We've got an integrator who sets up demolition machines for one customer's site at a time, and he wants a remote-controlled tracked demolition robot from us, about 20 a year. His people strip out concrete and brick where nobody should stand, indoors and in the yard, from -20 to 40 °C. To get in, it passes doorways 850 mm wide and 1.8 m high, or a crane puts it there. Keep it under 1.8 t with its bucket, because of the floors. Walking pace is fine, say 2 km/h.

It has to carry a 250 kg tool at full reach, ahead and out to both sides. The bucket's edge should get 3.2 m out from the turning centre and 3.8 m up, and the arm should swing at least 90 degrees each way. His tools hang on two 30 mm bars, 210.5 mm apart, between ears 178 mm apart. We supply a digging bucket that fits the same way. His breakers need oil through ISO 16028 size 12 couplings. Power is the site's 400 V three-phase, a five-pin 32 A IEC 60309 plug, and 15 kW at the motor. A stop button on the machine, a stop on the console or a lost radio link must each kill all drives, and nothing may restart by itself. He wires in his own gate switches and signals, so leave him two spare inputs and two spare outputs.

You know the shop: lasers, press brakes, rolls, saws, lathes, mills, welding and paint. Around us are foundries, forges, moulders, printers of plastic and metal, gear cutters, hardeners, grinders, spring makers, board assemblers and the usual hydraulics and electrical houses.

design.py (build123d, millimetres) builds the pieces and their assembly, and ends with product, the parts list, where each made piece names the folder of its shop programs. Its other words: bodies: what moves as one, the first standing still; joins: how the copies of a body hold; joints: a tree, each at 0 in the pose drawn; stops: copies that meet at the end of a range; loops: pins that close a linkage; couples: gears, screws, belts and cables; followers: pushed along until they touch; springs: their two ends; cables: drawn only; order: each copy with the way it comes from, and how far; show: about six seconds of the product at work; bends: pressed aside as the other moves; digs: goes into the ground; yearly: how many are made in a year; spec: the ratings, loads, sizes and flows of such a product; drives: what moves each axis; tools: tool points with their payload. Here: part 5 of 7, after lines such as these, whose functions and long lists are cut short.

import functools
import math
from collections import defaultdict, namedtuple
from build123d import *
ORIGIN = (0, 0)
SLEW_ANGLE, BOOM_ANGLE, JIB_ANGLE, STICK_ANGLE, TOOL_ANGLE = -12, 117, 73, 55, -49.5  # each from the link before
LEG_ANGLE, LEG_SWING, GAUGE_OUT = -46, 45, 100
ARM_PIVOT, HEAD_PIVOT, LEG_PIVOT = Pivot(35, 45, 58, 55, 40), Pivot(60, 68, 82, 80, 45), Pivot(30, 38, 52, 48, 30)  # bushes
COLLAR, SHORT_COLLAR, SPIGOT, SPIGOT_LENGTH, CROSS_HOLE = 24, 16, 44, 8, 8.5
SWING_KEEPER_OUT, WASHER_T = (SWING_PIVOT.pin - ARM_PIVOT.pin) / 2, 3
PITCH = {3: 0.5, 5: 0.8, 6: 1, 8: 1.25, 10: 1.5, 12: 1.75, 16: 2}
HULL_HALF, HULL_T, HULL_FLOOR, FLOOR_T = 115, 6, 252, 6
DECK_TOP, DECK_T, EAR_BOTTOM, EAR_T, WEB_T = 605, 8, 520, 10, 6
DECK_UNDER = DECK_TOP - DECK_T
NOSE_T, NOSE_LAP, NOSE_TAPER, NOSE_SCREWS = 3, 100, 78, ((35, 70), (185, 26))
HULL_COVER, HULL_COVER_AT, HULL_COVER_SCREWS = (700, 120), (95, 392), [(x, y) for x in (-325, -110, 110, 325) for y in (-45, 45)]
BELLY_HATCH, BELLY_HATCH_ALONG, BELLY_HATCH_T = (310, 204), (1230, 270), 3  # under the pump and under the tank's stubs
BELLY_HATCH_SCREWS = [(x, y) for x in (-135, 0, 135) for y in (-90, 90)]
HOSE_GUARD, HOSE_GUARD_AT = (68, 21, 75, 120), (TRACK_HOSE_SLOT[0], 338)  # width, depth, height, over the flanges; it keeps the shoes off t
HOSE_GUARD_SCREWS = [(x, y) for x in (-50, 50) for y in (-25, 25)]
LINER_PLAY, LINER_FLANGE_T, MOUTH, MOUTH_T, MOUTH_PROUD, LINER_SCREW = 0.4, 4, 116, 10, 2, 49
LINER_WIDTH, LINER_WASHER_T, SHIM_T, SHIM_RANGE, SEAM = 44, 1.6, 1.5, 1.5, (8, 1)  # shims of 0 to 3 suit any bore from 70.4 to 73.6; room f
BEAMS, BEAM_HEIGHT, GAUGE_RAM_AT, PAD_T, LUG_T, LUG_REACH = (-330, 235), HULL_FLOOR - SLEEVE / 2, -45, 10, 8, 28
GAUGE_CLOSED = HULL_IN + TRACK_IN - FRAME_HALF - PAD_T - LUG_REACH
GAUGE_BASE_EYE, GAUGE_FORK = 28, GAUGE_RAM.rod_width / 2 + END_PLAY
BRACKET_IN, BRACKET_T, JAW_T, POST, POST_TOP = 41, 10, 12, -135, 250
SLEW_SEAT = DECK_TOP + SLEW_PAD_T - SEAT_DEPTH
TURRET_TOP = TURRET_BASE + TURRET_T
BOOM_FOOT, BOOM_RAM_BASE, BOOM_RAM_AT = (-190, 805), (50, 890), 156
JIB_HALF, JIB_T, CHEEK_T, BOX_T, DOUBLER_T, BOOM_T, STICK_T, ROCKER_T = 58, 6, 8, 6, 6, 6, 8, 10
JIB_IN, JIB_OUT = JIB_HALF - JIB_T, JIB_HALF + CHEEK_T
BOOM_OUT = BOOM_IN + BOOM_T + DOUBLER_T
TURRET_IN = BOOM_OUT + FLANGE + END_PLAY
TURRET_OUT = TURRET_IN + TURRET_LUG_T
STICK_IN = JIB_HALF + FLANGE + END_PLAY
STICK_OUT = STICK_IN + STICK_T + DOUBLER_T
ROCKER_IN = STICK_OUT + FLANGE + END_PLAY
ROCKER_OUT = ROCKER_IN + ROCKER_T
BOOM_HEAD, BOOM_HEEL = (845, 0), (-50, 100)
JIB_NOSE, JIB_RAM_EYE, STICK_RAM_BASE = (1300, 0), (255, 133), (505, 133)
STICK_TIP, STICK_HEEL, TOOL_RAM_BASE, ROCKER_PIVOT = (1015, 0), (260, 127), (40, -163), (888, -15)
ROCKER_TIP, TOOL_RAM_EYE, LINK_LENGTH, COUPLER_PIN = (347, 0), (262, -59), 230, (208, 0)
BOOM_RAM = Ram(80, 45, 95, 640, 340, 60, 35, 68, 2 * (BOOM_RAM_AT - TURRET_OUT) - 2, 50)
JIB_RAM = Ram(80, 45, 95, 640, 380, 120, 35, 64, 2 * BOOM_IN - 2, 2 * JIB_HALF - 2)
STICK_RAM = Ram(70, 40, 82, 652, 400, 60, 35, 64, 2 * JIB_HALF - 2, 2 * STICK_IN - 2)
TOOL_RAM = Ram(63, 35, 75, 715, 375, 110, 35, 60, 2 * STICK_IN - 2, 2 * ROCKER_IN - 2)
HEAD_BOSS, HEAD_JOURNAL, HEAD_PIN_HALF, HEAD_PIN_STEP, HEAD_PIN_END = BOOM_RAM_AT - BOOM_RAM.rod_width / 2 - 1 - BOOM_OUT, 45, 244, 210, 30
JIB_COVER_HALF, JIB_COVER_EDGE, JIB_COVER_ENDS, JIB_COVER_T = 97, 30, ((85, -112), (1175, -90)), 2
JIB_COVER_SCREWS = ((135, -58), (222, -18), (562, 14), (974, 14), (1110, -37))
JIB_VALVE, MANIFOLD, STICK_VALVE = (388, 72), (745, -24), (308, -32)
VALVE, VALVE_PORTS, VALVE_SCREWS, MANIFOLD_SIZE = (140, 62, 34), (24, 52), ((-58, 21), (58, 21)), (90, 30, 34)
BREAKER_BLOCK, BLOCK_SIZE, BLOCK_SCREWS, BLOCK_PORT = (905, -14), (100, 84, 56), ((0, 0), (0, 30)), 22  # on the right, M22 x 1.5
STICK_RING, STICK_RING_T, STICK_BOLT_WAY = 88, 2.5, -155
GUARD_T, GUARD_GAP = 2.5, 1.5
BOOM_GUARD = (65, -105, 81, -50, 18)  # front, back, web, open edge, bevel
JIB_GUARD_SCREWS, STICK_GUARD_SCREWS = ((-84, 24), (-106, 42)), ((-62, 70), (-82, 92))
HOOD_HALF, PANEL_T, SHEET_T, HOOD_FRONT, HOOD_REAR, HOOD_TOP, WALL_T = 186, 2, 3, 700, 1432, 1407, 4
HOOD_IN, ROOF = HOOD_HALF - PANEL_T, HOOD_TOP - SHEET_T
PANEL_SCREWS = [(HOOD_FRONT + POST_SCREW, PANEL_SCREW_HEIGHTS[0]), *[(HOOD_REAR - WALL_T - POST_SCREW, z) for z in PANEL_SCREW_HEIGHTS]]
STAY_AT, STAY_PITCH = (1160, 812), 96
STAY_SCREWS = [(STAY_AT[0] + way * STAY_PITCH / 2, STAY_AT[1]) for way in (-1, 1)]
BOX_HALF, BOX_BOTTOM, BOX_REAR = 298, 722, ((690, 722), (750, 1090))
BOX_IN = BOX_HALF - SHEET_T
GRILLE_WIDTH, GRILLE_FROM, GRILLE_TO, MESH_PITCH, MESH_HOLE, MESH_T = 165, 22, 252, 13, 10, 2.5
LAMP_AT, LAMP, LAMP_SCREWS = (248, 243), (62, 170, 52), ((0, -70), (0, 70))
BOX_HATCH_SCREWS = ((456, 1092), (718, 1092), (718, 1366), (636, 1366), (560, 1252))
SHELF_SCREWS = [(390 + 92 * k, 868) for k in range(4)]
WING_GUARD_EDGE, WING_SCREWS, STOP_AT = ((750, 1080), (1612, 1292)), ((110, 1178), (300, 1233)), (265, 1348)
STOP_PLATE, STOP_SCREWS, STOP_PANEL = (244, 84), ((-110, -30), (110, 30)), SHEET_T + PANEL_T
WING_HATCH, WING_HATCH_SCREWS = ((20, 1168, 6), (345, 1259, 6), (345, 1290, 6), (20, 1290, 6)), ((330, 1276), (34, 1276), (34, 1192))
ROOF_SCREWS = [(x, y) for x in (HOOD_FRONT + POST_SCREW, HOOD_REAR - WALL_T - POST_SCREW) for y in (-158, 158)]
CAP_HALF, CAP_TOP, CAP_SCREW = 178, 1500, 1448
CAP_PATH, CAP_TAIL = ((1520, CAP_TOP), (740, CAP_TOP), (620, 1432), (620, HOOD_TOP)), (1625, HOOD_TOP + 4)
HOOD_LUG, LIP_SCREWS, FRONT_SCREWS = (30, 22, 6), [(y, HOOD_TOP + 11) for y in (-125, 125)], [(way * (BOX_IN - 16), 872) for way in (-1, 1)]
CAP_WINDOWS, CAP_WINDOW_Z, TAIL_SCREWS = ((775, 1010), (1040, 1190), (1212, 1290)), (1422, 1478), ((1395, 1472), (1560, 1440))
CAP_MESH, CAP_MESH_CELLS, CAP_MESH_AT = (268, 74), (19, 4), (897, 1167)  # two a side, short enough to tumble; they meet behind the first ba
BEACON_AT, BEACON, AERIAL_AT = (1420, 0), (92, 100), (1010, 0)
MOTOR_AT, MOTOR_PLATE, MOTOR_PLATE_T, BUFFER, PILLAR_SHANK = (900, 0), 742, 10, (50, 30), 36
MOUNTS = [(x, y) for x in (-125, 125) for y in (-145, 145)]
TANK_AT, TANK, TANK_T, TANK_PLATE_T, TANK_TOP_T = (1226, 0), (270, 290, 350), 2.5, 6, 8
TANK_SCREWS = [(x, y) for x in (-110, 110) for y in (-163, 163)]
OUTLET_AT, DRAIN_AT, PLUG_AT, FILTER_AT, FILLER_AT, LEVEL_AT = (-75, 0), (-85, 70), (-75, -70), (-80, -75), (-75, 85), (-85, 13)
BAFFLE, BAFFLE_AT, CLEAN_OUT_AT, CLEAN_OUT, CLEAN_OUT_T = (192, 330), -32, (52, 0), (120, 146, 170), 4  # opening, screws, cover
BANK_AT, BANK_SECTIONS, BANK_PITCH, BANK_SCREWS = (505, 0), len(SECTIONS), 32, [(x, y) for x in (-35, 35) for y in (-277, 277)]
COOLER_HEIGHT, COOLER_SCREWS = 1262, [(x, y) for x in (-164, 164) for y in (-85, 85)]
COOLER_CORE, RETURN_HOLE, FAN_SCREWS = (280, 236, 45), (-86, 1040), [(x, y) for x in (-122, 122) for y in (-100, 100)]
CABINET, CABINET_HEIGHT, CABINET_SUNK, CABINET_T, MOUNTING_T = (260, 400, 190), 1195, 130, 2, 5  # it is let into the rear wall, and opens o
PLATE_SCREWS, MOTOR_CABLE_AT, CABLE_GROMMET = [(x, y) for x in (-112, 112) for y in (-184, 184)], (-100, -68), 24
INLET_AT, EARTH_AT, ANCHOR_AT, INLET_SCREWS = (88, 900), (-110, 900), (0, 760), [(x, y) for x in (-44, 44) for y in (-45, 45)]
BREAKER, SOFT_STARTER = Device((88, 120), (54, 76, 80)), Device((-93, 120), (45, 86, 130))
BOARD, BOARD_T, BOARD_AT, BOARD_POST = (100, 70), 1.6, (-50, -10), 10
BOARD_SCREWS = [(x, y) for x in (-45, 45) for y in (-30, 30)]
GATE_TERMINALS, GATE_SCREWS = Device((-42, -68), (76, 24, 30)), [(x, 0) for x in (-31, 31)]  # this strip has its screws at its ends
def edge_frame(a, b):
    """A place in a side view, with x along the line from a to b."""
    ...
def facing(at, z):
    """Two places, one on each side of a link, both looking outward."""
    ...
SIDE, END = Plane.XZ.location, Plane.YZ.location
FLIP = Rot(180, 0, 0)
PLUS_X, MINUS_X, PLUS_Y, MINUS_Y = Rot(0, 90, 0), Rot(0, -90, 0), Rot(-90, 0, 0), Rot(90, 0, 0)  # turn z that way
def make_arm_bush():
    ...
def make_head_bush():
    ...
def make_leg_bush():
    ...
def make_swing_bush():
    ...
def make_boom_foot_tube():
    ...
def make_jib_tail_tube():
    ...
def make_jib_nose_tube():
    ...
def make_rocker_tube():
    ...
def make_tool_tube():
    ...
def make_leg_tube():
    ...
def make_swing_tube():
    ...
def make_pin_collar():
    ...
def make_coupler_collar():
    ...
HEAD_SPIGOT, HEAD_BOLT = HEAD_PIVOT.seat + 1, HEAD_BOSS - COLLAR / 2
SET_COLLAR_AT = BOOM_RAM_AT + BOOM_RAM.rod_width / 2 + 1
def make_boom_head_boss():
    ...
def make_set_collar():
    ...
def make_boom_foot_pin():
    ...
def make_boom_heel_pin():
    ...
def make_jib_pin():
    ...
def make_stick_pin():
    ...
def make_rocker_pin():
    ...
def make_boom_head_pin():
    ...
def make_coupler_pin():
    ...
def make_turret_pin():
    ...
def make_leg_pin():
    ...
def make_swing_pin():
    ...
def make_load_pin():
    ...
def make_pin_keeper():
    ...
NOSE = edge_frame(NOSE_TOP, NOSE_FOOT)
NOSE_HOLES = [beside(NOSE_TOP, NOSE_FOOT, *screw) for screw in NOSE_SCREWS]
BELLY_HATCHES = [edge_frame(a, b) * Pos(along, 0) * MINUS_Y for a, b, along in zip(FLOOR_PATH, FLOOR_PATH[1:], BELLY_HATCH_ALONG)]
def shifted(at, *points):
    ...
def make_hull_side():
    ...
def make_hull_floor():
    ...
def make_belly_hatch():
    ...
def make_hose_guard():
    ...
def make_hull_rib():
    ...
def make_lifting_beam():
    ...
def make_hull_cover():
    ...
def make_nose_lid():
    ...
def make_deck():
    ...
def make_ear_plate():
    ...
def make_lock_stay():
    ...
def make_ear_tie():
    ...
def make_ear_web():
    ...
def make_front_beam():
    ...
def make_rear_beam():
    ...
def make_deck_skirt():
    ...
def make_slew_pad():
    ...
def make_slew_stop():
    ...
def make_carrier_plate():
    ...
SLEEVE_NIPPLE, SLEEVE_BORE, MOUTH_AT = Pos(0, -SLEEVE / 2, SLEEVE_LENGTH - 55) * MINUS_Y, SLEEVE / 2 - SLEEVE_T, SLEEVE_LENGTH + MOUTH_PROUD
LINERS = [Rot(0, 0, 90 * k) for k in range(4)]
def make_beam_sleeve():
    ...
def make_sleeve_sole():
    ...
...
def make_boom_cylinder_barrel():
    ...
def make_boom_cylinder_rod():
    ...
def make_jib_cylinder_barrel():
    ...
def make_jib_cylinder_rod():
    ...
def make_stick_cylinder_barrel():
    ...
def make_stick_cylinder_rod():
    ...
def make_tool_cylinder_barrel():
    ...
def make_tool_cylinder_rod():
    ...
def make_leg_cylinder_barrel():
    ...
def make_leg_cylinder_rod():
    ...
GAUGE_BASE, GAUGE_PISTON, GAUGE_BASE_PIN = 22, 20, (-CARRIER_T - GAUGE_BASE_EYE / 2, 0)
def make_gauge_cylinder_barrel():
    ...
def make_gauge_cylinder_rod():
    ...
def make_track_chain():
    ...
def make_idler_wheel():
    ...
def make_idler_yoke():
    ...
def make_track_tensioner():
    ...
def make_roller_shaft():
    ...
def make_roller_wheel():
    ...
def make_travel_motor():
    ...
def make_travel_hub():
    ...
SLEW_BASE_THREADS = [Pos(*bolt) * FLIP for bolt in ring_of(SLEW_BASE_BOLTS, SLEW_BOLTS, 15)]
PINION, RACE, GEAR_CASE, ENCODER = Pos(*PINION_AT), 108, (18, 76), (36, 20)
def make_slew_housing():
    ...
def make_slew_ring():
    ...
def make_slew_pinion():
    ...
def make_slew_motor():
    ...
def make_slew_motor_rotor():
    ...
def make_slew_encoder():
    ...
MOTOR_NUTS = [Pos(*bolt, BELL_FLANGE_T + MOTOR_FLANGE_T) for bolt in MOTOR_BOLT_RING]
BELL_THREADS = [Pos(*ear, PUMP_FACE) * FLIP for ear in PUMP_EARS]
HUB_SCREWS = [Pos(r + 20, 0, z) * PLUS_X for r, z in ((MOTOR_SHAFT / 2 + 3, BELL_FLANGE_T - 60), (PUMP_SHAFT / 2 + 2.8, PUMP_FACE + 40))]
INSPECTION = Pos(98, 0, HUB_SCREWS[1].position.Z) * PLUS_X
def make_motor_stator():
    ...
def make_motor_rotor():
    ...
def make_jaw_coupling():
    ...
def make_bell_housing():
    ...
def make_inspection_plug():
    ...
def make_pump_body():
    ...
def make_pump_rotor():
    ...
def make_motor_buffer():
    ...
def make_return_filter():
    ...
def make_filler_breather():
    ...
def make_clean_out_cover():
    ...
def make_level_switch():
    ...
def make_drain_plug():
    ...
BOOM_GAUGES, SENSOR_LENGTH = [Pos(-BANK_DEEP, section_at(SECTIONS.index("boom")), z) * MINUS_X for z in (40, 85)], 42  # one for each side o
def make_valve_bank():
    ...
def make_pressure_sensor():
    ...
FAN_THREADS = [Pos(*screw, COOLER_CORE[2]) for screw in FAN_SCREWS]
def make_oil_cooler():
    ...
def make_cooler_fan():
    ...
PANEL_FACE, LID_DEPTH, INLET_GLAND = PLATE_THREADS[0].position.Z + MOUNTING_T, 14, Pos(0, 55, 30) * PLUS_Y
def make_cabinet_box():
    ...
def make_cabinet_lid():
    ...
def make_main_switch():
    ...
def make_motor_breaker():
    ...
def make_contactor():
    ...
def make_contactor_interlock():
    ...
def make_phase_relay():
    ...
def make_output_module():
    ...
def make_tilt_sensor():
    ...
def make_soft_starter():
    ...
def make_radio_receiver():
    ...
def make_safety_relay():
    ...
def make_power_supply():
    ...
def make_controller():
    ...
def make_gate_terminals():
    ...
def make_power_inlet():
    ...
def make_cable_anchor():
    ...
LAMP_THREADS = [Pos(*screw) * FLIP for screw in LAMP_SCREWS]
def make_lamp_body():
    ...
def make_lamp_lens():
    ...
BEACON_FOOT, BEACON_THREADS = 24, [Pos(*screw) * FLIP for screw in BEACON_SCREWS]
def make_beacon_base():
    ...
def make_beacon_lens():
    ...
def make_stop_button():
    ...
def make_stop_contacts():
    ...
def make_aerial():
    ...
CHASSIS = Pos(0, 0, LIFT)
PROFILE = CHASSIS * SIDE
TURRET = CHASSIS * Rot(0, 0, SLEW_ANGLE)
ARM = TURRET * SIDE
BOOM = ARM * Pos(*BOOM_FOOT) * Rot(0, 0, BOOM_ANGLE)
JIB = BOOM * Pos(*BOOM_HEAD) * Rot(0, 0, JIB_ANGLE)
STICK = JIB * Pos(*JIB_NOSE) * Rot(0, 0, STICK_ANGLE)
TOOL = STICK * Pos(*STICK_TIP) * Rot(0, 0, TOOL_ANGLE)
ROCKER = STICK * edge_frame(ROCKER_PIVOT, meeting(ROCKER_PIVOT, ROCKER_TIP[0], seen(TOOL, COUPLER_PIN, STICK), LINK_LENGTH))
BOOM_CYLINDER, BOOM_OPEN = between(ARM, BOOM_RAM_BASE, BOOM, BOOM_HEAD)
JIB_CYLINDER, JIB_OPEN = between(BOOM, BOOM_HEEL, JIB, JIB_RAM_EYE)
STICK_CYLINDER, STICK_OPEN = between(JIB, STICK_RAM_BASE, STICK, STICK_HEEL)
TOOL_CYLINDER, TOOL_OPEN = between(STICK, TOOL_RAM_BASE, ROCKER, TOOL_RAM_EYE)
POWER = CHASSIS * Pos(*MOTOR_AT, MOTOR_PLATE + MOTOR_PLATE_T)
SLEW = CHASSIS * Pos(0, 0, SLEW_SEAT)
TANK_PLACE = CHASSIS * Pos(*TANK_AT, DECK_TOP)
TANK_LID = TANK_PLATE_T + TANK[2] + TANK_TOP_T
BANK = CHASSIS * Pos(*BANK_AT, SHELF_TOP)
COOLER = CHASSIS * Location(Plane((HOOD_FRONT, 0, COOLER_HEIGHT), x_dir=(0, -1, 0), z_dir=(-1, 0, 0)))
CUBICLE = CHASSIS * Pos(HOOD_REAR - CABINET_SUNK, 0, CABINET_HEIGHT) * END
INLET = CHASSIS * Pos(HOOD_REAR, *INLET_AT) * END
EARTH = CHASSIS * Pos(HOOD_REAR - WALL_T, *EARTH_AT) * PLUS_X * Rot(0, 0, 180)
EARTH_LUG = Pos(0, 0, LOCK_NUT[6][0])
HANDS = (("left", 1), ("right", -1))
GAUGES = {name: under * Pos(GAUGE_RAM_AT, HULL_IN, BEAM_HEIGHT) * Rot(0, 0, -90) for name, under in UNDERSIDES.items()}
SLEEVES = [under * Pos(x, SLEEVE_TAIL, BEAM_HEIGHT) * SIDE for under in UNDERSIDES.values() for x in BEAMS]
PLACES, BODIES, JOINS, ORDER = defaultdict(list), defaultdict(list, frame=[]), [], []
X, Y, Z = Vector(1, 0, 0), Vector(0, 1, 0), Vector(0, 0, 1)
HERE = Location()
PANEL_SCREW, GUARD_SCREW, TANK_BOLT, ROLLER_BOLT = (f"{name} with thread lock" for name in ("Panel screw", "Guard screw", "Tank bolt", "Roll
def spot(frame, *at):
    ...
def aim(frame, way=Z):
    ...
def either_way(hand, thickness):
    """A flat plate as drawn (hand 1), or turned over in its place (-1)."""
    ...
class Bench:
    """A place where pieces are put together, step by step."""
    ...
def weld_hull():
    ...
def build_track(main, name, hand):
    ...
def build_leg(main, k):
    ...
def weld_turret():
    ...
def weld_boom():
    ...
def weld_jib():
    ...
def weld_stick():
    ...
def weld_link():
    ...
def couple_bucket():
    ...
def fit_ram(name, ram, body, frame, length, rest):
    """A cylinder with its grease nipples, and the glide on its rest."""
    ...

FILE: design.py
def guarded(body, ram, frame, length, barrel_lug, rod_screws, rest, glides, way, inner, hood=None):
    """A cylinder with its two guards, of which the inner goes on first."""
    link = body.capitalize()
    bench = fit_ram(f"{link} cylinder", ram, body, frame, length, rest)
    if hood:
        bench.put(hood, HERE, -way)
    jobs = [("barrel", frame, guard_screws(*barrel_lug)), ("rod", frame * Pos(length, 0), rod_screws)]
    for part, place, screws in jobs if inner == "barrel" else jobs[::-1]:
        guard = bench.on(f"{body} {part}", place).put(f"{link} {part} guard", HERE, way)
        bench.screws(GUARD_SCREW, [screw * Pos(0, 0, GUARD_T) for screw in screws])
        for glide in glides * (part == inner):
            bench.put("Guard glide", glide, travel=20, press=guard)
    return bench


def fit_valve(main, place, fitting, turns):
    main.put("Holding valve", place)
    main.screws("Valve screw", [place * Pos(*screw, VALVE[2]) for screw in VALVE_SCREWS])
    main.screws("Valve cartridge", [place * end for end in CARTRIDGE_PLACES], 20)
    main.screws(fitting, [place * port * Rot(0, 0, turn) for port, turn in zip(VALVE_PORT_PLACES, turns)], 15)


JIB_VALVE_PLACE, STICK_VALVE_PLACE = Pos(*JIB_VALVE, JIB_OUT), Pos(*STICK_VALVE, STICK_IN + STICK_T) * Rot(0, 0, 180)
MANIFOLD_PLACE, BLOCK_PLACE = Pos(*MANIFOLD, JIB_HALF), Pos(*BREAKER_BLOCK, -JIB_HALF) * Rot(0, 180, 0)
ELBOW_TURNS = (180, 0, 0, 0)


def build_arm(main):
    boom = weld_boom()
    jib_ram = guarded("jib", JIB_RAM, JIB_CYLINDER, JIB_OPEN, JIB_BARREL_LUG, side_screws(JIB_LUG_HALF, JIB_GUARD_SCREWS), JIB_REST, JIB_GLIDES, Y, "rod")
    boom.take(jib_ram, Y)
    boom.pin("Boom heel pin", BOOM_HEEL, 0, BOOM_OUT)
    main.on("turret", ARM).take(boom, Vector(-1, 0.5, 0).normalized())
    main.pin("Boom foot pin", BOOM_FOOT, 90, TURRET_OUT)
    main.on("jib", JIB).take(weld_jib(), -Y)
    main.pin("Jib pin", JIB_RAM_EYE, 90, JIB_OUT)
    main.on("boom", BOOM).put("Boom head pin", Pos(*BOOM_HEAD) * Rot(0, 0, 90), travel=600)
    for (name, hand), place in zip(HANDS, facing(ORIGIN, SET_COLLAR_AT)):
        main.on("boom", BOOM).cross_bolt(BOOM_HEAD, 90, hand * (BOOM_OUT + HEAD_BOLT), HEAD_PIVOT)
        swung = {"at": spot(BOOM, *BOOM_HEAD), "axis": aim(BOOM), "angle": 12}  # hung on the head pin, then let down between its lugs
        frame = BOOM_CYLINDER * Pos(0, 0, hand * BOOM_RAM_AT)
        main.on(f"{name} boom barrel", frame).take(fit_ram("Boom cylinder", BOOM_RAM, f"{name} boom", frame, BOOM_OPEN, BOOM_REST), hand * Z, 400, turn=swung)
        main.on("boom", BOOM).put("Set collar", Pos(*BOOM_HEAD) * Rot(0, 0, 90) * place)
        main.cross_bolt(BOOM_HEAD, 90, hand * (SET_COLLAR_AT + COLLAR / 2), HEAD_PIVOT)
        pin = Pos(*BOOM_RAM_BASE) * Rot(0, 0, 55) * (HERE if hand > 0 else FLIP) * Pos(0, 0, HEAD_PIN_HALF)
        main.on("turret", ARM).greased("Turret pin", pin)
        main.cross_bolt(BOOM_RAM_BASE, 55, hand * (TURRET_IN - COLLAR / 2), then=[-45 * hand * Z, 900 * Y])
        inner = main.on(f"{name} boom barrel", frame).put(f"Boom barrel guard {name}", HERE, hand * Z)
        main.screws(GUARD_SCREW, [screw * Pos(0, 0, GUARD_T) for screw in guard_screws(*BOOM_BARREL_LUG)])
        for glide in boom_glides(hand):
            main.put("Guard glide", glide, travel=20, press=inner)
        guard = Bench(f"{name} boom guard", f"{name} boom rod", frame * Pos(BOOM_OPEN, 0))
        shell = guard.put(f"Boom rod guard {name}")
        guard.put("Boom guard cap", Pos(0, 0, BOOM_GUARD[3] if hand > 0 else GUARD_T - BOOM_GUARD[2]), X, weld=shell)
        main.on(guard.body, guard.frame).take(guard, hand * Z)
        main.screws(GUARD_SCREW, [screw * Pos(0, 0, GUARD_T) for screw in guard_screws(*BOOM_ROD_LUG)])
    main.on("stick", STICK).take(weld_stick(), Vector(1, -0.5, 0).normalized())
    main.pin("Stick pin", ORIGIN, STICK_BOLT_WAY, STICK_OUT)
    stick_ram = guarded("stick", STICK_RAM, STICK_CYLINDER, STICK_OPEN, STICK_BARREL_LUG, side_screws(STICK_LUG_HALF + GUARD_T, STICK_GUARD_SCREWS),
                        STICK_REST, STICK_GLIDES, Y, "rod", "Stick rod hood")
    main.on("jib", STICK_CYLINDER).take(stick_ram, Y)
    main.on("jib", JIB).pin("Jib pin", STICK_RAM_BASE, 90, JIB_OUT)
    main.on("stick", STICK).pin("Stick pin", STICK_HEEL, 0, STICK_OUT)
    main.on("tool", TOOL).take(couple_bucket(), X)
    main.take(weld_link(), -Y)
    for at in (ORIGIN, COUPLER_PIN):
        main.greased("Coupler pin", Pos(*at, ROCKER_OUT + SHORT_COLLAR) * Rot(0, 0, -90), nipple="Large grease nipple")
        main.cross_bolt(at, -90, -ROCKER_OUT - COLLAR / 2)
    tool_ram = guarded("tool", TOOL_RAM, TOOL_CYLINDER, TOOL_OPEN, TOOL_BARREL_LUG, guard_screws(*TOOL_ROD_LUG), TOOL_REST, TOOL_GLIDES, -Y, "barrel")
    tool_ram.on("tool barrel", TOOL_CYLINDER).screws("Hose fitting", [TOOL_FITTING], 15)
    main.on("stick", STICK).take(tool_ram, -Y)
    main.pin("Stick pin", TOOL_RAM_BASE, 0, STICK_OUT)
    pins = (ORIGIN, TOOL_RAM_EYE, ROCKER_TIP)
    for name, hand in HANDS:
        rocker = Bench(f"{name} rocker", "rocker", ROCKER)
        plate = rocker.put("Rocker", Pos(0, 0, ROCKER_IN if hand > 0 else -ROCKER_OUT))
        for at in pins:
            rocker.put("Pin collar", Pos(*at) * Rot(0, 0, -90) * facing(ORIGIN, ROCKER_OUT)[hand < 0], weld=plate)
        main.on("rocker", ROCKER).take(rocker, hand * Z)
    for at in pins:
        main.pin("Rocker pin", at, -90, ROCKER_OUT)
    fit_valve(main.on("stick", STICK), STICK_VALVE_PLACE, "Hose elbow", ELBOW_TURNS)
    fit_valve(main.on("jib", JIB), JIB_VALVE_PLACE, "Hose fitting", (0, 0, 0, 0))
    for block, place, screws, fitting, ports in (("Hose manifold", MANIFOLD_PLACE, [(x - MANIFOLD[0], 0) for x, _ in MANIFOLD_SCREWS], "Hose fitting", MANIFOLD_PORTS),
                                                 ("Breaker block", BLOCK_PLACE, BLOCK_SCREWS, "Quick coupling", BLOCK_PORTS)):
        main.put(block, place)
        main.screws("Manifold screw", [place * Pos(*screw, MANIFOLD_SIZE[2] - MANIFOLD_SINK) for screw in screws])
        main.screws(fitting, [place * port for port in ports])
    main.screws("Breaker fitting", [BLOCK_PLACE * port for port in BLOCK_FEEDS], 15)
    main.put("Jib cover", HERE, -Y)
    main.screws("Cover screw", [place for screw in JIB_COVER_SCREWS for place in facing(screw, JIB_COVER_HALF)])


def build_power_unit(main):
    main.on("frame", INLET).put("Power inlet")
    main.screws("Inlet screw", [Pos(*screw, 6) for screw in INLET_SCREWS], 100)
    main.screws("Lock nut M5", [Pos(*screw, -WALL_T) * FLIP for screw in INLET_SCREWS], 300)
    main.on("frame", CHASSIS * Pos(HOOD_REAR, *ANCHOR_AT) * END).put("Cable anchor")
    main.screws("Lock nut M10", [Pos(0, 0, -WALL_T) * FLIP], 300)
    main.on("frame", EARTH * FLIP).screws("Earth bolt", [Pos(0, 0, -WALL_T) * FLIP], 100)  # the wall is left bare round it
    main.screws("Earth nut", [HERE], 300)
    main.put("Earth lug", EARTH_LUG, travel=300)
    main.screws("Lock nut M6", [EARTH_LUG * Pos(0, 0, EARTH_LUG_T)], 300)
    main.on("frame", CHASSIS).screws("Motor buffer", [Pos(*mount, DECK_TOP + PILLAR) for mount in shifted(MOTOR_AT, *MOUNTS)], 900)
    pack = Bench("power pack", "frame", POWER)
    pack.step([pack.copy("Motor stator"), pack.copy("Motor rotor", body="pump shaft")])
    pack.on("pump shaft", POWER).put("Jaw coupling", HERE, -Z)
    pack.put("Hub screw", HUB_SCREWS[0])
    bell = pack.on("frame", POWER).put("Bell housing", HERE, -Z)
    pack.put("Motor plate", Pos(0, 0, -MOTOR_PLATE_T), -Z)
    pack.screws("Motor bolt", [Pos(*bolt, -MOTOR_PLATE_T) * FLIP for bolt in MOTOR_BOLT_RING])
    for nut in MOTOR_NUTS:
        pack.put("Lock nut M16", nut, [30 * Z, Vector(nut.position.X, nut.position.Y)])
    pack.step([pack.copy("Pump body"), pack.copy("Pump rotor", body="pump shaft")], -Z)
    pack.screws("Pump bolt", [place * Pos(0, 0, 14) for place in BELL_THREADS], 250)
    pack.on("pump shaft", POWER).put("Hub screw", HUB_SCREWS[1])
    pack.on("frame", POWER).put("Inspection plug", INSPECTION, press=bell)
    main.on("frame", POWER).take(pack, [420 * Z, 45 * X, -700 * Y])
    main.screws("Lock nut M10", [Pos(*mount) for mount in MOUNTS], 40)
    tank = Bench("tank", "frame", TANK_PLACE)
    floor = tank.put("Tank floor")
    walls = [tank.put("Tank wall", Pos(0, 0, TANK_PLATE_T), weld=floor)]
    walls.append(tank.put("Tank wall", Pos(0, 0, TANK_PLATE_T) * Rot(0, 0, 180), weld=[floor, *walls]))
    tank.put("Tank baffle", Pos(TANK_T - TANK[0] / 2, BAFFLE_AT, TANK_PLATE_T) * SIDE, Z, weld=[floor, walls[1]])
    tank.put("Tank outlet", Pos(*OUTLET_AT), -Z, weld=floor)
    tank.put("Drain stub", Pos(*DRAIN_AT), -Z, weld=floor)
    tank.put("Tank top", Pos(0, 0, TANK_LID - TANK_TOP_T), weld=walls)
    stays = [tank.on("frame", PROFILE).put("Panel stay", place, weld=walls[1]) for place in facing(STAY_AT, 0)]
    tank.weld_nuts(stays, HOOD_IN - SHEET_T, *STAY_SCREWS, travel=20)
    tank.on("frame", TANK_PLACE).put("Drain plug", Pos(*PLUG_AT) * FLIP)
    tank.put("Level switch", Pos(*LEVEL_AT, TANK_LID))
    tank.put("Clean-out cover", Pos(*CLEAN_OUT_AT, TANK_LID))
    tank.screws("Cover screw", [Pos(*screw, TANK_LID + CLEAN_OUT_T) for screw in shifted(CLEAN_OUT_AT, *CLEAN_OUT_SCREWS)])
    tank.put("Return filter", Pos(*FILTER_AT, TANK_LID))
    tank.screws("Bolt M8", [Pos(*screw, TANK_LID + 10) for screw in shifted(FILTER_AT, *FILTER_SCREWS)], 80)
    tank.put("Filler breather", Pos(*FILLER_AT, TANK_LID))
    tank.screws("Device screw", [Pos(*screw, TANK_LID + 4) for screw in shifted(FILLER_AT, *FILLER_SCREWS)], 80)
    main.on("frame", TANK_PLACE).take(tank, [45 * Z, -500 * Y])
    for screw in TANK_SCREWS:
        main.put(TANK_BOLT, Pos(*screw, TANK_PLATE_T), [60 * Z, math.copysign(300, screw[1]) * Y])
    cabinet = Bench("cabinet", "frame", CUBICLE)
    cabinet.put("Cabinet box")
    face = PANEL_FACE
    plate = cabinet.put("Mounting plate", Pos(0, 0, face - MOUNTING_T))
    cabinet.put("Cable grommet", Pos(*MOTOR_CABLE_AT, face - MOUNTING_T), travel=200, snap=plate)
    cabinet.screws("Hood screw", [Pos(*screw, face) for screw in PLATE_SCREWS], 200)
    for piece, device in zip(("Motor breaker", "Contactor", "Contactor", "Contactor interlock", "Soft starter", "Safety relay", "Phase relay", "Power supply", "Controller",
                              "Output module", "Tilt sensor", "Radio receiver"), DEVICES):
        cabinet.put(piece, Pos(*device.at, face))
    cabinet.screws("Device screw", [Pos(*screw, face + 5) for device in DEVICES for screw in shifted(device.at, *device_screws(device))], 200)
    cabinet.put("Gate terminals", Pos(*GATE_TERMINALS.at, face))
    cabinet.screws("Device screw", [Pos(*screw, face + 5) for screw in shifted(GATE_TERMINALS.at, *GATE_SCREWS)], 200)
    cabinet.screws("Board post", [Pos(*screw, face) for screw in shifted(BOARD_AT, *BOARD_SCREWS)], 200)
    cabinet.put("Driver board", Pos(*BOARD_AT, face + BOARD_POST))
    cabinet.screws("Board screw", [Pos(*screw, face + BOARD_POST + BOARD_T) for screw in shifted(BOARD_AT, *BOARD_SCREWS)], 200)
    cabinet.put("Cabinet lid", Pos(0, 0, CABINET[2]))
    cabinet.put("Main switch", Pos(*BREAKER.at, CABINET[2] + LID_DEPTH))
    main.on("frame", CHASSIS).take(cabinet)
    main.screws("Cabinet bolt", [Pos(HOOD_REAR + SHEET_T, *hole) * PLUS_X for hole in CABINET_HOLES])
    main.on("frame", BANK).put("Valve bank")
    main.screws("Bolt M8", [Pos(*screw, 10) for screw in BANK_SCREWS], 160)
    main.screws("Pressure sensor", BOOM_GAUGES)
    cooler = Bench("cooler", "frame", COOLER)
    cooler.put("Oil cooler")
    cooler.put("Cooler fan", Pos(0, 0, COOLER_CORE[2]))
    cooler.screws(PANEL_SCREW, [place * Pos(0, 0, SHEET_T) for place in FAN_THREADS])
    main.on("frame", COOLER).take(cooler, Z, 400)
    main.screws(PANEL_SCREW, [Pos(*screw, SHEET_T) for screw in COOLER_SCREWS], 120)

def close_hood(main):
    roof = Bench("roof", "frame", CHASSIS)
    plate = roof.put("Roof", Pos(0, 0, ROOF))
    for name, hand in HANDS:
        wing, outward = roof.put(f"Wing {name}", HERE, -Z, weld=plate), Vector(aim(on_wing(0, 0, -hand)))
        hatch, stop = ([on_wing(*screw, -hand) for screw in screws] for screws in (WING_HATCH_SCREWS, shifted(STOP_AT, *STOP_SCREWS)))
        for screw in hatch:
            roof.put("Weld nut", screw * Pos(0, 0, -SHEET_T) * FLIP, travel=30, weld=wing)
        roof.put("Wing hatch", on_wing(0, 0, -hand) * either_way(hand, PANEL_T), outward, 100)
        roof.put("Stop plate", on_wing(*STOP_AT, -hand) * Pos(0, 0, -STOP_PANEL) * either_way(hand, PANEL_T), -outward, 100)
        roof.screws("Hood screw", [screw * Pos(0, 0, PANEL_T) for screw in hatch] + stop)
        roof.screws("Lock nut M6", [screw * Pos(0, 0, -STOP_PANEL) * FLIP for screw in stop], 30)
    for name, hand in HANDS:
        guard, studs, stop = Bench(f"{name} wing guard", "frame", CHASSIS), [on_wing(*screw, -hand) for screw in WING_SCREWS], on_wing(*STOP_AT, -hand)
        strip = guard.put(f"Wing guard {name}")
        for stud in studs:
            guard.put("Weld stud", stud, -Vector(aim(stud)), 50, weld=strip)
        roof.take(guard, Vector(aim(stop)))
        roof.screws("Lock nut M6", [stud * Pos(0, 0, -SHEET_T) * FLIP for stud in studs], 30)
        roof.put("Stop button", stop)
        roof.put("Stop contacts", stop, -Vector(aim(stop)), 100)
    box = Bench("front box", "frame", PROFILE)
    front = box.on("frame", CHASSIS).put("Box front")
    sides = box.on("frame", PROFILE).pair("Box side", BOX_IN, SHEET_T, weld=[front] * 2)
    for z, side in zip((BOX_IN, -HOOD_HALF - 5), sides):
        box.put("Box back", edge_frame(*BOX_REAR) * Pos(2, 0, z) * PLUS_Y, X, weld=side)
    box.on("frame", CHASSIS).put("Front grille", SLOPE * Pos(0, 0, -SHEET_T - MESH_T), -Vector(aim(SLOPE)), 100, weld=front)
    for screw in LIP_SCREWS:
        box.put("Hood lug", Pos(CAP_PATH[-1][0] + SHEET_T, *screw) * END, Z, 100, weld=front)
    for lamp in LAMPS:
        box.step([box.copy("Lamp body", lamp), box.copy("Lamp lens", lamp * Pos(0, 0, LAMP[2] - 4))], Vector(aim(lamp)))
        box.screws(PANEL_SCREW, [lamp * place * Pos(0, 0, SHEET_T) for place in LAMP_THREADS], 30)
        box.put("Lamp guard", lamp)
        box.screws(GUARD_SCREW, [lamp * place * Pos(0, 0, PANEL_T) for place in LAMP_BOLTS])
    box.on("frame", PROFILE).weld_nuts(sides, BOX_IN, *BOX_HATCH_SCREWS)
    box.pair("Box hatch", BOX_HALF, SHEET_T)
    box.screws("Hood screw", [place for screw in BOX_HATCH_SCREWS for place in facing(screw, BOX_HALF + SHEET_T)])
    main.on("frame", PROFILE).take(box, Y, 800)
    main.screws("Hood screw", [place for screw in SHELF_SCREWS for place in facing(screw, BOX_HALF)])
    main.on("frame", CHASSIS).screws("Hood screw", BOX_FRONT_HOLES, 30)
    main.take(roof)
    for x, _ in ROOF_SCREWS[::2]:
        bracket = Bench(f"cap bracket at {x}", "frame", CHASSIS)
        strip = bracket.put("Cap bracket", Pos(x, 0, HOOD_TOP))
        bracket.on("frame", PROFILE).weld_nuts([strip] * 2, CAP_IN - SHEET_T, (x, CAP_SCREW))
        main.take(bracket)
    main.screws("Hood screw", [Pos(*screw, HOOD_TOP + SHEET_T) for screw in ROOF_SCREWS])
    cap = Bench("cap", "frame", CHASSIS)
    top = cap.put("Cap top")
    sides = cap.on("frame", PROFILE).pair("Cap side", CAP_IN, SHEET_T, weld=[top] * 2)
    for z, way, side in zip((CAP_IN - MESH_T, -CAP_IN), (-Z, Z), sides):
        for x in CAP_MESH_AT:
            cap.put("Cap mesh", Pos(x, sum(CAP_WINDOW_Z) / 2, z), way, 100, weld=side)
    cap.weld_nuts(sides, CAP_IN, *TAIL_SCREWS)
    beacon = Pos(*BEACON_AT, CAP_TOP)
    cap.on("frame", CHASSIS).step([cap.copy(f"Beacon {part}", beacon) for part in ("base", "lens")])
    JOINS.append(["Beacon lens-1", "Beacon base-1", "glue"])  # the beacon comes with its lens sealed on
    cap.screws(PANEL_SCREW, [beacon * place * Pos(0, 0, SHEET_T) for place in BEACON_THREADS], 120)
    cap.put("Aerial", Pos(*AERIAL_AT, CAP_TOP))
    cap.screws("Aerial nut", [Pos(*AERIAL_AT, CAP_TOP - SHEET_T) * FLIP], 120)
    cap.put("Cap tail", HERE, X)
    cap.on("frame", PROFILE).screws("Hood screw", [place for screw in TAIL_SCREWS for place in facing(screw, CAP_HALF + PANEL_T)])
    main.take(cap)
    main.screws("Hood screw", CAP_LIP_HOLES)
    main.on("frame", PROFILE).screws("Hood screw", [place for x, _ in ROOF_SCREWS[::2] for place in facing((x, CAP_SCREW), CAP_HALF)])


def build():
    main = Bench("robot", "frame", CHASSIS)
    main.take(weld_hull())
    main.on("frame", SLEW).step([main.copy("Slew housing"), main.copy("Slew ring", Rot(0, 0, SLEW_ANGLE), "turret"), main.copy("Slew pinion", PINION, "slew pinion"),
                                 main.copy("Slew motor", PINION), main.copy("Slew motor rotor", PINION, "slew pinion"), main.copy("Slew encoder", PINION)])
    under_deck = [place * Pos(0, 0, SLEW_SEAT - DECK_UNDER) for place in SLEW_BASE_THREADS]
    main.screws("Hard washer", under_deck, 500)
    main.screws("Slew bolt", [place * Pos(0, 0, WASHER_T) for place in under_deck], 500)
    main.on("turret", TURRET).take(weld_turret())
    main.screws("Hard washer", [Pos(*bolt, TURRET_TOP) for bolt in TURRET_BOLTS], 300)
    main.screws("Bolt M16", [Pos(*bolt, TURRET_TOP + WASHER_T) for bolt in TURRET_BOLTS], 300)
    for name, hand in HANDS:
        main.ram("Gauge cylinder", f"{name} gauge", GAUGES[name], GAUGE_CLOSED + GAUGE_OUT, X)
        BODIES["frame"] += BODIES.pop(f"{name} gauge barrel")
        BODIES[f"{name} track"] += BODIES.pop(f"{name} gauge rod")
        main.on("frame", GAUGES[name]).put("Gauge bolt", Pos(*GAUGE_BASE_PIN, GAUGE_FORK + LUG_T), travel=70)
        main.screws("Lock nut M12", [Pos(*GAUGE_BASE_PIN, -GAUGE_FORK - LUG_T) * FLIP])
    for frame in SLEEVES:
        main.on("frame", frame).screws("Liner shim", LINERS, 300)
        main.screws("Sleeve liner", LINERS, 300)
        washers = [liner * Pos(LINER_SCREW, 0, MOUTH_AT + SHIM_T + LINER_FLANGE_T) for liner in LINERS]
        main.screws("Liner washer", washers)
        main.screws("Liner screw", [washer * Pos(0, 0, LINER_WASHER_T) for washer in washers])
        main.screws("Grease nipple", [SLEEVE_NIPPLE])
    main.on("frame", PROFILE)
    for place in facing(HULL_COVER_AT, HULL_HALF):
        main.put("Hull cover", place)
        main.screws("Cover screw", [place * Pos(*screw, SHEET_T) for screw in HULL_COVER_SCREWS])
    for place in facing(HOSE_GUARD_AT, HULL_HALF):
        main.put("Hose guard", place, travel=100)
        main.screws("Cover screw", [place * Pos(*screw, SHEET_T) for screw in HOSE_GUARD_SCREWS])
    main.put("Nose lid", NOSE, -X)
    main.screws("Cover screw", [place for hole in NOSE_HOLES for place in facing(hole, HULL_HALF + NOSE_T)])
    for name, hand in HANDS:
        build_track(main, name, hand)
    build_power_unit(main)
    for hatch in BELLY_HATCHES:
        main.on("frame", PROFILE).put("Belly hatch", hatch, travel=200)
        main.screws(PANEL_SCREW, [hatch * Pos(*screw, BELLY_HATCH_T) for screw in BELLY_HATCH_SCREWS])
    for k in range(4):
        build_leg(main, k)
    close_hood(main)
    for z in (HOOD_IN, -HOOD_HALF):
        main.on("frame", PROFILE).put("Side panel", Pos(0, 0, z), X, 1000)
    main.screws(PANEL_SCREW, [place for screw in PANEL_SCREWS + STAY_SCREWS for place in facing(screw, HOOD_HALF)], 30)
    build_arm(main)
    ORDER.extend(main.steps)


build()


def copies(piece, shape):
    return [place * shape for place in PLACES[piece]]


if __name__ == "__main__":
    assembly = Compound(children=[
        *copies("Hull side", make_hull_side()),  # Hull side
        *copies("Hull floor", make_hull_floor()),  # Hull floor
        *copies("Hull rib", make_hull_rib()),  # Hull rib
        *copies("Front beam", make_front_beam()),  # Front beam
        *copies("Rear beam", make_rear_beam()),  # Rear beam
        *copies("Ear plate", make_ear_plate()),  # Ear plate
        *copies("Lock stay", make_lock_stay()),  # Lock stay
        *copies("Ear web", make_ear_web()),  # Ear web
        *copies("Ear tie", make_ear_tie()),  # Ear tie
        *copies("Lifting beam", make_lifting_beam()),  # Lifting beam
        *copies("Deck", make_deck()),  # Deck
        *copies("Swing tube", make_swing_tube()),  # Swing tube
        *copies("Deck skirt", make_deck_skirt()),  # Deck skirt
        *copies("Slew pad", make_slew_pad()),  # Slew pad
        *copies("Slew stop", make_slew_stop()),  # Slew stop
        *copies("Beam sleeve", make_beam_sleeve()),  # Beam sleeve
        *copies("Sleeve sole", make_sleeve_sole()),  # Sleeve sole
        *copies("Sleeve liner", make_sleeve_liner()),  # Sleeve liner
        *copies("Liner shim", make_liner_shim()),  # Liner shim
        *copies("Liner screw", make_button_screw(6, 16)),  # Liner screw
        *copies("Liner washer", make_liner_washer()),  # Liner washer
        *copies("Sleeve collar", make_sleeve_collar()),  # Sleeve collar
        *copies("Carrier plate", make_carrier_plate()),  # Carrier plate
        *copies("Gauge base lug", make_gauge_base_lug()),  # Gauge base lug
        *copies("Motor pillar", make_motor_pillar()),  # Motor pillar
        *copies("Rear wall", make_rear_wall()),  # Rear wall
        *copies("Front post left", make_front_post_left()),  # Front post left
        *copies("Front post right", make_front_post_right()),  # Front post right
        *copies("Rear post left", make_rear_post_left()),  # Rear post left
        *copies("Rear post right", make_rear_post_right()),  # Rear post right
        *copies("Post cap", make_post_cap()),  # Post cap
        *copies("Pedestal", make_pedestal()),  # Pedestal
        *copies("Bulkhead", make_bulkhead()),  # Bulkhead
        *copies("Valve shelf", make_valve_shelf()),  # Valve shelf
        *copies("Large weld nut", make_large_weld_nut()),  # Large weld nut
        *copies("Panel clip", make_panel_clip()),  # Panel clip
        *copies("Hood lug", make_hood_lug()),  # Hood lug
        *copies("Weld nut", make_weld_nut()),  # Weld nut
        *copies("Rubber grommet", make_rubber_grommet()),  # Rubber grommet
        *copies("Pedestal grommet", hose_grommet(WALL_T)),  # Pedestal grommet
        *copies("Deck grommet", hose_grommet(DECK_T)),  # Deck grommet
        *copies("Hull grommet", hose_grommet(HULL_T)),  # Hull grommet
        *copies("Bracket grommet", hose_grommet(BRACKET_T, LEG_HOSE_EYE)),  # Bracket grommet
        *copies("Cable grommet", make_cable_grommet()),  # Cable grommet
        *copies("Arm bush", make_arm_bush()),  # Arm bush
        *copies("Swing bush", make_swing_bush()),  # Swing bush
        *copies("Slew housing", make_slew_housing()),  # Slew housing
        *copies("Slew ring", make_slew_ring()),  # Slew ring
        *copies("Slew pinion", make_slew_pinion()),  # Slew pinion
        *copies("Slew motor", make_slew_motor()),  # Slew motor
        *copies("Slew motor rotor", make_slew_motor_rotor()),  # Slew motor rotor
        *copies("Slew encoder", make_slew_encoder()),  # Slew encoder
        *copies("Slew bolt", make_hex_bolt(16, 50)),  # Slew bolt
        *copies("Hard washer", make_hard_washer()),  # Hard washer
        *copies("Turret plate", make_turret_plate()),  # Turret plate
        *copies("Slew dog", make_slew_dog()),  # Slew dog
        *copies("Turret inner lug", make_turret_inner_lug()),  # Turret inner lug
        *copies("Pin collar", make_pin_collar()),  # Pin collar
        *copies("Turret back", make_turret_back()),  # Turret back
        *copies("Turret brace", make_turret_brace()),  # Turret brace
        *copies("Turret outer lug", make_turret_outer_lug()),  # Turret outer lug
        *copies("Turret shelf", make_turret_shelf()),  # Turret shelf
        *copies("Bolt M16", make_hex_bolt(16, 40)),  # Bolt M16
        *copies("Gauge cylinder barrel", make_gauge_cylinder_barrel()),  # Gauge cylinder barrel
        *copies("Gauge cylinder rod", make_gauge_cylinder_rod()),  # Gauge cylinder rod
        *copies("Hull cover", make_hull_cover()),  # Hull cover
        *copies("Hose guard", make_hose_guard()),  # Hose guard
        *copies("Belly hatch", make_belly_hatch()),  # Belly hatch
        *copies("Cover screw", make_hex_bolt(6, 12)),  # Cover screw
        *copies("Nose lid", make_nose_lid()),  # Nose lid
        *copies("Track side left", make_track_side_left()),  # Track side left
        *copies("Idler rail", make_idler_rail()),  # Idler rail
        *copies("Track side right", make_track_side_right()),  # Track side right
        *copies("Spring stop", make_spring_stop()),  # Spring stop
        *copies("Track end plate", make_track_end_plate()),  # Track end plate
        *copies("Chain skid", make_chain_skid()),  # Chain skid
        *copies("Drive plate", make_drive_plate()),  # Drive plate
        *copies("Beam pad", make_beam_pad()),  # Beam pad
        *copies("Track beam", make_track_beam()),  # Track beam
        *copies("Gauge lug", make_gauge_lug()),  # Gauge lug
        *copies("Roller shaft", make_roller_shaft()),  # Roller shaft
        *copies("Roller wheel", make_roller_wheel()),  # Roller wheel
        *copies("Roller bolt with thread lock", make_hex_bolt(12, 25)),  # Roller bolt with thread lock
        *copies("Idler yoke", make_idler_yoke()),  # Idler yoke
        *copies("Track tensioner", make_track_tensioner()),  # Track tensioner
        *copies("Idler wheel", make_idler_wheel()),  # Idler wheel
        *copies("Lock nut M16", make_lock_nut(16)),  # Lock nut M16
        *copies("Travel motor", make_travel_motor()),  # Travel motor
        *copies("Travel hub", make_travel_hub()),  # Travel hub
        *copies("Bolt M10", make_hex_bolt(10, 30)),  # Bolt M10
        *copies("Sprocket", make_sprocket()),  # Sprocket
        *copies("Sprocket bolt", make_hex_bolt(10, 35)),  # Sprocket bolt
        *copies("Track chain", make_track_chain()),  # Track chain
        *copies("Idler guard", make_idler_guard()),  # Idler guard
        *copies("Bolt M8", make_hex_bolt(8, 20)),  # Bolt M8
        *copies("Track hatch", make_track_hatch()),  # Track hatch
        *copies("Device screw", make_button_screw(5, 10)),  # Device screw
        *copies("Gauge bolt", make_hex_bolt(12, 55)),  # Gauge bolt
        *copies("Lock nut M12", make_lock_nut(12)),  # Lock nut M12
        *copies("Power inlet", make_power_inlet()),  # Power inlet
        *copies("Cable anchor", make_cable_anchor()),  # Cable anchor
        *copies("Inlet screw", make_button_screw(5, 20)),  # Inlet screw
        *copies("Lock nut M5", make_lock_nut(5)),  # Lock nut M5
        *copies("Earth bolt", make_hex_bolt(6, 20)),  # Earth bolt
        *copies("Earth nut", make_earth_nut()),  # Earth nut
        *copies("Earth lug", make_earth_lug()),  # Earth lug
        *copies("Lock nut M6", make_lock_nut(6)),  # Lock nut M6
        *copies("Motor buffer", make_motor_buffer()),  # Motor buffer
        *copies("Motor stator", make_motor_stator()),  # Motor stator
        *copies("Motor rotor", make_motor_rotor()),  # Motor rotor
        *copies("Jaw coupling", make_jaw_coupling()),  # Jaw coupling
        *copies("Hub screw", make_set_screw(8, 20)),  # Hub screw
        *copies("Bell housing", make_bell_housing()),  # Bell housing
        *copies("Motor plate", make_motor_plate()),  # Motor plate
        *copies("Motor bolt", make_hex_bolt(16, 70)),  # Motor bolt
        *copies("Pump body", make_pump_body()),  # Pump body
        *copies("Pump rotor", make_pump_rotor()),  # Pump rotor
        *copies("Pump bolt", make_hex_bolt(12, 30)),  # Pump bolt
        *copies("Inspection plug", make_inspection_plug()),  # Inspection plug
        *copies("Lock nut M10", make_lock_nut(10)),  # Lock nut M10
        *copies("Tank floor", make_tank_floor()),  # Tank floor
        *copies("Tank wall", make_tank_wall()),  # Tank wall
        *copies("Tank baffle", make_tank_baffle()),  # Tank baffle
        *copies("Panel stay", make_panel_stay()),  # Panel stay
        *copies("Tank outlet", make_tank_outlet()),  # Tank outlet
        *copies("Drain stub", make_drain_stub()),  # Drain stub
        *copies("Tank top", make_tank_top()),  # Tank top
        *copies("Drain plug", make_drain_plug()),  # Drain plug
        *copies("Level switch", make_level_switch()),  # Level switch
        *copies("Clean-out cover", make_clean_out_cover()),  # Clean-out cover
        *copies("Return filter", make_return_filter()),  # Return filter
        *copies("Filler breather", make_filler_breather()),  # Filler breather
        *copies("Tank bolt with thread lock", make_hex_bolt(8, 16)),  # Tank bolt with thread lock
        *copies("Cabinet box", make_cabinet_box()),  # Cabinet box
        *copies("Mounting plate", make_mounting_plate()),  # Mounting plate
        *copies("Hood screw", make_button_screw(6, 12)),  # Hood screw
        *copies("Motor breaker", make_motor_breaker()),  # Motor breaker
        *copies("Contactor", make_contactor()),  # Contactor
        *copies("Contactor interlock", make_contactor_interlock()),  # Contactor interlock
        *copies("Phase relay", make_phase_relay()),  # Phase relay
        *copies("Soft starter", make_soft_starter()),  # Soft starter
        *copies("Safety relay", make_safety_relay()),  # Safety relay
        *copies("Power supply", make_power_supply()),  # Power supply
        *copies("Controller", make_controller()),  # Controller
        *copies("Output module", make_output_module()),  # Output module
        *copies("Tilt sensor", make_tilt_sensor()),  # Tilt sensor
        *copies("Radio receiver", make_radio_receiver()),  # Radio receiver
        *copies("Gate terminals", make_gate_terminals()),  # Gate terminals
        *copies("Board post", make_board_post()),  # Board post
        *copies("Driver board", make_driver_board()),  # Driver board
        *copies("Board screw", make_button_screw(3, 6)),  # Board screw
        *copies("Cabinet lid", make_cabinet_lid()),  # Cabinet lid
        *copies("Main switch", make_main_switch()),  # Main switch
        *copies("Cabinet bolt", make_hex_bolt(6, 16)),  # Cabinet bolt
        *copies("Valve bank", make_valve_bank()),  # Valve bank
        *copies("Oil cooler", make_oil_cooler()),  # Oil cooler
        *copies("Cooler fan", make_cooler_fan()),  # Cooler fan
        *copies("Panel screw with thread lock", make_button_screw(6, 10)),  # Panel screw with thread lock
        *copies("Lower jaw", make_lower_jaw()),  # Lower jaw
        *copies("Bracket back", make_bracket_back()),  # Bracket back
        *copies("Bracket side", make_bracket_side()),  # Bracket side
        *copies("Leg tube", make_leg_tube()),  # Leg tube
        *copies("Cover lug", make_cover_lug()),  # Cover lug
        *copies("Upper jaw", make_upper_jaw()),  # Upper jaw
        *copies("Lock guide", make_lock_guide()),  # Lock guide
        *copies("Leg bush", make_leg_bush()),  # Leg bush
        *copies("Swing pin", make_swing_pin()),  # Swing pin
        *copies("Grease nipple", make_grease_nipple()),  # Grease nipple
        *copies("Pin keeper", make_pin_keeper()),  # Pin keeper
        *copies("Lock knob", make_lock_knob()),  # Lock knob
        *copies("Lock bail", make_lock_bail()),  # Lock bail
        *copies("Lock pin", make_lock_pin()),  # Lock pin
        *copies("Lock spring", make_lock_spring()),  # Lock spring
        *copies("Lock plug", make_lock_plug()),  # Lock plug
        *copies("Plug screw", make_set_screw(6, 8)),  # Plug screw
        *copies("Leg cylinder barrel", make_leg_cylinder_barrel()),  # Leg cylinder barrel
        *copies("Leg cylinder rod", make_leg_cylinder_rod()),  # Leg cylinder rod
        *copies("Pressure sensor", make_pressure_sensor()),  # Pressure sensor
        *copies("Load pin", make_load_pin()),  # Load pin
        *copies("Leg half right", make_leg_half_right()),  # Leg half right
        *copies("Leg belly", make_leg_belly()),  # Leg belly
        *copies("Leg doubler", make_leg_doubler()),  # Leg doubler
        *copies("Leg half left", make_leg_half_left()),  # Leg half left
        *copies("Leg pin", make_leg_pin()),  # Leg pin
        *copies("Foot sole", make_foot_sole()),  # Foot sole
        *copies("Foot lug", make_foot_lug()),  # Foot lug
        *copies("Foot web", make_foot_web()),  # Foot web
        *copies("Leg cover", make_leg_cover()),  # Leg cover
        *copies("Cover rib", make_cover_rib()),  # Cover rib
        *copies("Cover skirt", make_cover_skirt()),  # Cover skirt
        *copies("Cover spacer", make_cover_spacer()),  # Cover spacer
        *copies("Cover roller", make_cover_roller()),  # Cover roller
        *copies("Roller axle bolt", make_hex_bolt(10, 110)),  # Roller axle bolt
        *copies("Cover sleeve", make_cover_sleeve()),  # Cover sleeve
        *copies("Cover hinge bolt", make_hex_bolt(10, 90)),  # Cover hinge bolt
        *copies("Roof", make_roof()),  # Roof
        *copies("Wing left", make_wing_left()),  # Wing left
        *copies("Wing right", make_wing_right()),  # Wing right
        *copies("Wing hatch", make_wing_hatch()),  # Wing hatch
        *copies("Stop plate", make_stop_plate()),  # Stop plate
        *copies("Wing guard left", make_wing_guard_left()),  # Wing guard left
        *copies("Weld stud", make_weld_stud()),  # Weld stud
        *copies("Stop button", make_stop_button()),  # Stop button
        *copies("Stop contacts", make_stop_contacts()),  # Stop contacts
        *copies("Wing guard right", make_wing_guard_right()),  # Wing guard right
        *copies("Box front", make_box_front()),  # Box front
        *copies("Box side", make_box_side()),  # Box side
        *copies("Box back", make_box_back()),  # Box back
        *copies("Front grille", make_front_grille()),  # Front grille
        *copies("Lamp body", make_lamp_body()),  # Lamp body
        *copies("Lamp lens", make_lamp_lens()),  # Lamp lens
        *copies("Lamp guard", make_lamp_guard()),  # Lamp guard
        *copies("Guard screw with thread lock", make_button_screw(8, 16)),  # Guard screw with thread lock
        *copies("Box hatch", make_box_hatch()),  # Box hatch
        *copies("Cap bracket", make_cap_bracket()),  # Cap bracket
        *copies("Cap top", make_cap_top()),  # Cap top
        *copies("Cap side", make_cap_side()),  # Cap side
        *copies("Cap mesh", make_cap_mesh()),  # Cap mesh
        *copies("Beacon base", make_beacon_base()),  # Beacon base
        *copies("Beacon lens", make_beacon_lens()),  # Beacon lens
        *copies("Aerial", make_aerial()),  # Aerial
        *copies("Aerial nut", make_lock_nut(12)),  # Aerial nut
        *copies("Cap tail", make_cap_tail()),  # Cap tail
        *copies("Side panel", make_side_panel()),  # Side panel
        *copies("Boom side", make_boom_side()),  # Boom side
        *copies("Boom front", make_boom_front()),  # Boom front
        *copies("Boom back", make_boom_back()),  # Boom back
        *copies("Boom heel plate", make_boom_heel_plate()),  # Boom heel plate
        *copies("Boom head plate", make_boom_head_plate()),  # Boom head plate
        *copies("Boom foot tube", make_boom_foot_tube()),  # Boom foot tube
        *copies("Boom head boss", make_boom_head_boss()),  # Boom head boss
        *copies("Hose guide", make_hose_guide()),  # Hose guide
        *copies("Jib cylinder barrel", make_jib_cylinder_barrel()),  # Jib cylinder barrel
        *copies("Jib cylinder rod", make_jib_cylinder_rod()),  # Jib cylinder rod
        *copies("Jib rod guard", make_jib_rod_guard()),  # Jib rod guard
        *copies("Guard glide", make_guard_glide()),  # Guard glide
        *copies("Jib barrel guard", make_jib_barrel_guard()),  # Jib barrel guard
        *copies("Boom heel pin", make_boom_heel_pin()),  # Boom heel pin
        *copies("Cross bolt", make_hex_bolt(8, 70)),  # Cross bolt
        *copies("Lock nut M8", make_lock_nut(8)),  # Lock nut M8
        *copies("Boom foot pin", make_boom_foot_pin()),  # Boom foot pin
        *copies("Jib side", make_jib_side()),  # Jib side
        *copies("Jib top", make_jib_top()),  # Jib top
        *copies("Jib belly", make_jib_belly()),  # Jib belly
        *copies("Jib cheek", make_jib_cheek()),  # Jib cheek
        *copies("Jib tail tube", make_jib_tail_tube()),  # Jib tail tube
        *copies("Jib nose tube", make_jib_nose_tube()),  # Jib nose tube
        *copies("Cover standoff", make_cover_standoff()),  # Cover standoff
        *copies("Head bush", make_head_bush()),  # Head bush
        *copies("Jib pin", make_jib_pin()),  # Jib pin

        *copies("Boom head pin", make_boom_head_pin()),  # Boom head pin
        *copies("Long cross bolt", make_hex_bolt(8, 100)),  # Long cross bolt
        *copies("Boom cylinder barrel", make_boom_cylinder_barrel()),  # Boom cylinder barrel
        *copies("Boom cylinder rod", make_boom_cylinder_rod()),  # Boom cylinder rod
        *copies("Set collar", make_set_collar()),  # Set collar
        *copies("Turret pin", make_turret_pin()),  # Turret pin
        *copies("Boom barrel guard left", make_boom_barrel_guard_left()),  # Boom barrel guard left
        *copies("Boom rod guard left", make_boom_rod_guard_left()),  # Boom rod guard left
        *copies("Boom guard cap", make_boom_guard_cap()),  # Boom guard cap
        *copies("Boom barrel guard right", make_boom_barrel_guard_right()),  # Boom barrel guard right
        *copies("Boom rod guard right", make_boom_rod_guard_right()),  # Boom rod guard right
        *copies("Stick side", make_stick_side()),  # Stick side
        *copies("Stick top", make_stick_top()),  # Stick top
        *copies("Stick belly", make_stick_belly()),  # Stick belly
        *copies("Stick head plate", make_stick_head_plate()),  # Stick head plate
        *copies("Stick ring", make_stick_ring()),  # Stick ring
        *copies("Stick tip plate", make_stick_tip_plate()),  # Stick tip plate
        *copies("Rocker tube", make_rocker_tube()),  # Rocker tube
        *copies("Tool tube", make_tool_tube()),  # Tool tube
        *copies("Stick pin", make_stick_pin()),  # Stick pin
        *copies("Stick cylinder barrel", make_stick_cylinder_barrel()),  # Stick cylinder barrel
        *copies("Stick cylinder rod", make_stick_cylinder_rod()),  # Stick cylinder rod
        *copies("Stick rod hood", make_stick_rod_hood()),  # Stick rod hood
        *copies("Stick rod guard", make_stick_rod_guard()),  # Stick rod guard
        *copies("Stick barrel guard", make_stick_barrel_guard()),  # Stick barrel guard
        *copies("Coupler side", make_coupler_side()),  # Coupler side
        *copies("Coupler floor", make_coupler_floor()),  # Coupler floor
        *copies("Coupler nose", make_coupler_nose()),  # Coupler nose
        *copies("Coupler collar", make_coupler_collar()),  # Coupler collar
        *copies("Bucket shell", make_bucket_shell()),  # Bucket shell
        *copies("Bucket beam", make_bucket_beam()),  # Bucket beam
        *copies("Bucket side", make_bucket_side()),  # Bucket side
        *copies("Cutting edge", make_cutting_edge()),  # Cutting edge
        *copies("Side cutter", make_side_cutter()),  # Side cutter
        *copies("Bucket ear", make_bucket_ear()),  # Bucket ear
        *copies("Bucket bar", make_bucket_bar()),  # Bucket bar
        *copies("Latch", make_latch()),  # Latch
        *copies("Latch rod", make_latch_rod()),  # Latch rod
        *copies("Latch spring", make_latch_spring()),  # Latch spring
        *copies("Latch pin", make_latch_pin()),  # Latch pin
        *copies("Large washer", make_large_washer()),  # Large washer
        *copies("Latch screw", make_hex_bolt(10, 20)),  # Latch screw
        *copies("Safety pin", make_safety_pin()),  # Safety pin
        *copies("R clip", make_r_clip()),  # R clip
        *copies("Link side", make_link_side()),  # Link side
        *copies("Link web", make_link_web()),  # Link web
        *copies("Coupler pin", make_coupler_pin()),  # Coupler pin
        *copies("Large grease nipple", make_large_grease_nipple()),  # Large grease nipple
        *copies("Tool cylinder barrel", make_tool_cylinder_barrel()),  # Tool cylinder barrel
        *copies("Tool cylinder rod", make_tool_cylinder_rod()),  # Tool cylinder rod
        *copies("Tool barrel guard", make_tool_barrel_guard()),  # Tool barrel guard
        *copies("Tool rod guard", make_tool_rod_guard()),  # Tool rod guard
        *copies("Rocker", make_rocker()),  # Rocker
        *copies("Rocker pin", make_rocker_pin()),  # Rocker pin
        *copies("Holding valve", make_holding_valve()),  # Holding valve
        *copies("Valve screw", make_hex_bolt(6, 40)),  # Valve screw
        *copies("Valve cartridge", make_valve_cartridge()),  # Valve cartridge
        *copies("Hose elbow", make_hose_elbow()),  # Hose elbow
        *copies("Hose fitting", make_hose_fitting()),  # Hose fitting
        *copies("Hose manifold", make_hose_manifold()),  # Hose manifold
        *copies("Breaker block", make_breaker_block()),  # Breaker block
        *copies("Manifold screw", make_button_screw(6, 30)),  # Manifold screw
        *copies("Quick coupling", make_quick_coupling()),  # Quick coupling
        *copies("Breaker fitting", make_breaker_fitting()),  # Breaker fitting
        *copies("Jib cover", make_jib_cover()),  # Jib cover
    ])


# ================================================================ Pieces
CREAM, BROWN, BLACK, BLUE = "#e9e0c8 paint", "#3a2724 paint", "#151515 paint", "#1d3f9c paint"
PLATE_STEEL, SHEET_STEEL, PIN_STEEL = "structural steel S355", "mild steel S235", "alloy steel 42CrMo4"
FASTENERS = {
    "Slew bolt": "ISO4017 M16x50", "Bolt M16": "ISO4017 M16x40", "Cover screw": "ISO4017 M6x12",
    "Roller bolt with thread lock": "ISO4017 M12x25", "Lock nut M16": "ISO7040 M16", "Bolt M10": "ISO4017 M10x30",
    "Sprocket bolt": "ISO4017 M10x35", "Bolt M8": "ISO4017 M8x20", "Device screw": "ISO7380 M5x10", "Gauge bolt": "ISO4017 M12x55",
    "Lock nut M12": "ISO7040 M12", "Inlet screw": "ISO7380 M5x20", "Lock nut M5": "ISO7040 M5", "Earth bolt": "ISO4017 M6x20",
    "Lock nut M6": "ISO7040 M6", "Hub screw": "ISO4026 M8x20", "Motor bolt": "ISO4017 M16x70", "Pump bolt": "ISO4017 M12x30",
    "Lock nut M10": "ISO7040 M10", "Tank bolt with thread lock": "ISO4017 M8x16", "Hood screw": "ISO7380 M6x12", "Board screw": "ISO7380 M3x6",
    "Cabinet bolt": "ISO4017 M6x16", "Panel screw with thread lock": "ISO7380 M6x10", "Plug screw": "ISO4026 M6x8",
    "Roller axle bolt": "ISO4017 M10x110", "Cover hinge bolt": "ISO4017 M10x90", "Guard screw with thread lock": "ISO7380 M8x16",
    "Aerial nut": "ISO7040 M12", "Cross bolt": "ISO4017 M8x70", "Lock nut M8": "ISO7040 M8", "Long cross bolt": "ISO4017 M8x100",
    "Latch screw": "ISO4017 M10x20", "Valve screw": "ISO4017 M6x40", "Manifold screw": "ISO7380 M6x30", "Liner screw": "ISO7380 M6x16",
}


def made(material, finish, names):
    return {name: {"folder": name.lower().replace(" ", "_"), "material": material, "finish": finish} for name in names.split(", ")}


def thread(size, depth, *places, male=False, pitch=None):
    """Threads that run from each place along its -z."""
    return [{"male": male, "d": size, "pitch": pitch or PITCH[size], "from": spot(place, 0, 0), "to": spot(place, 0, 0, -depth)} for place in places]
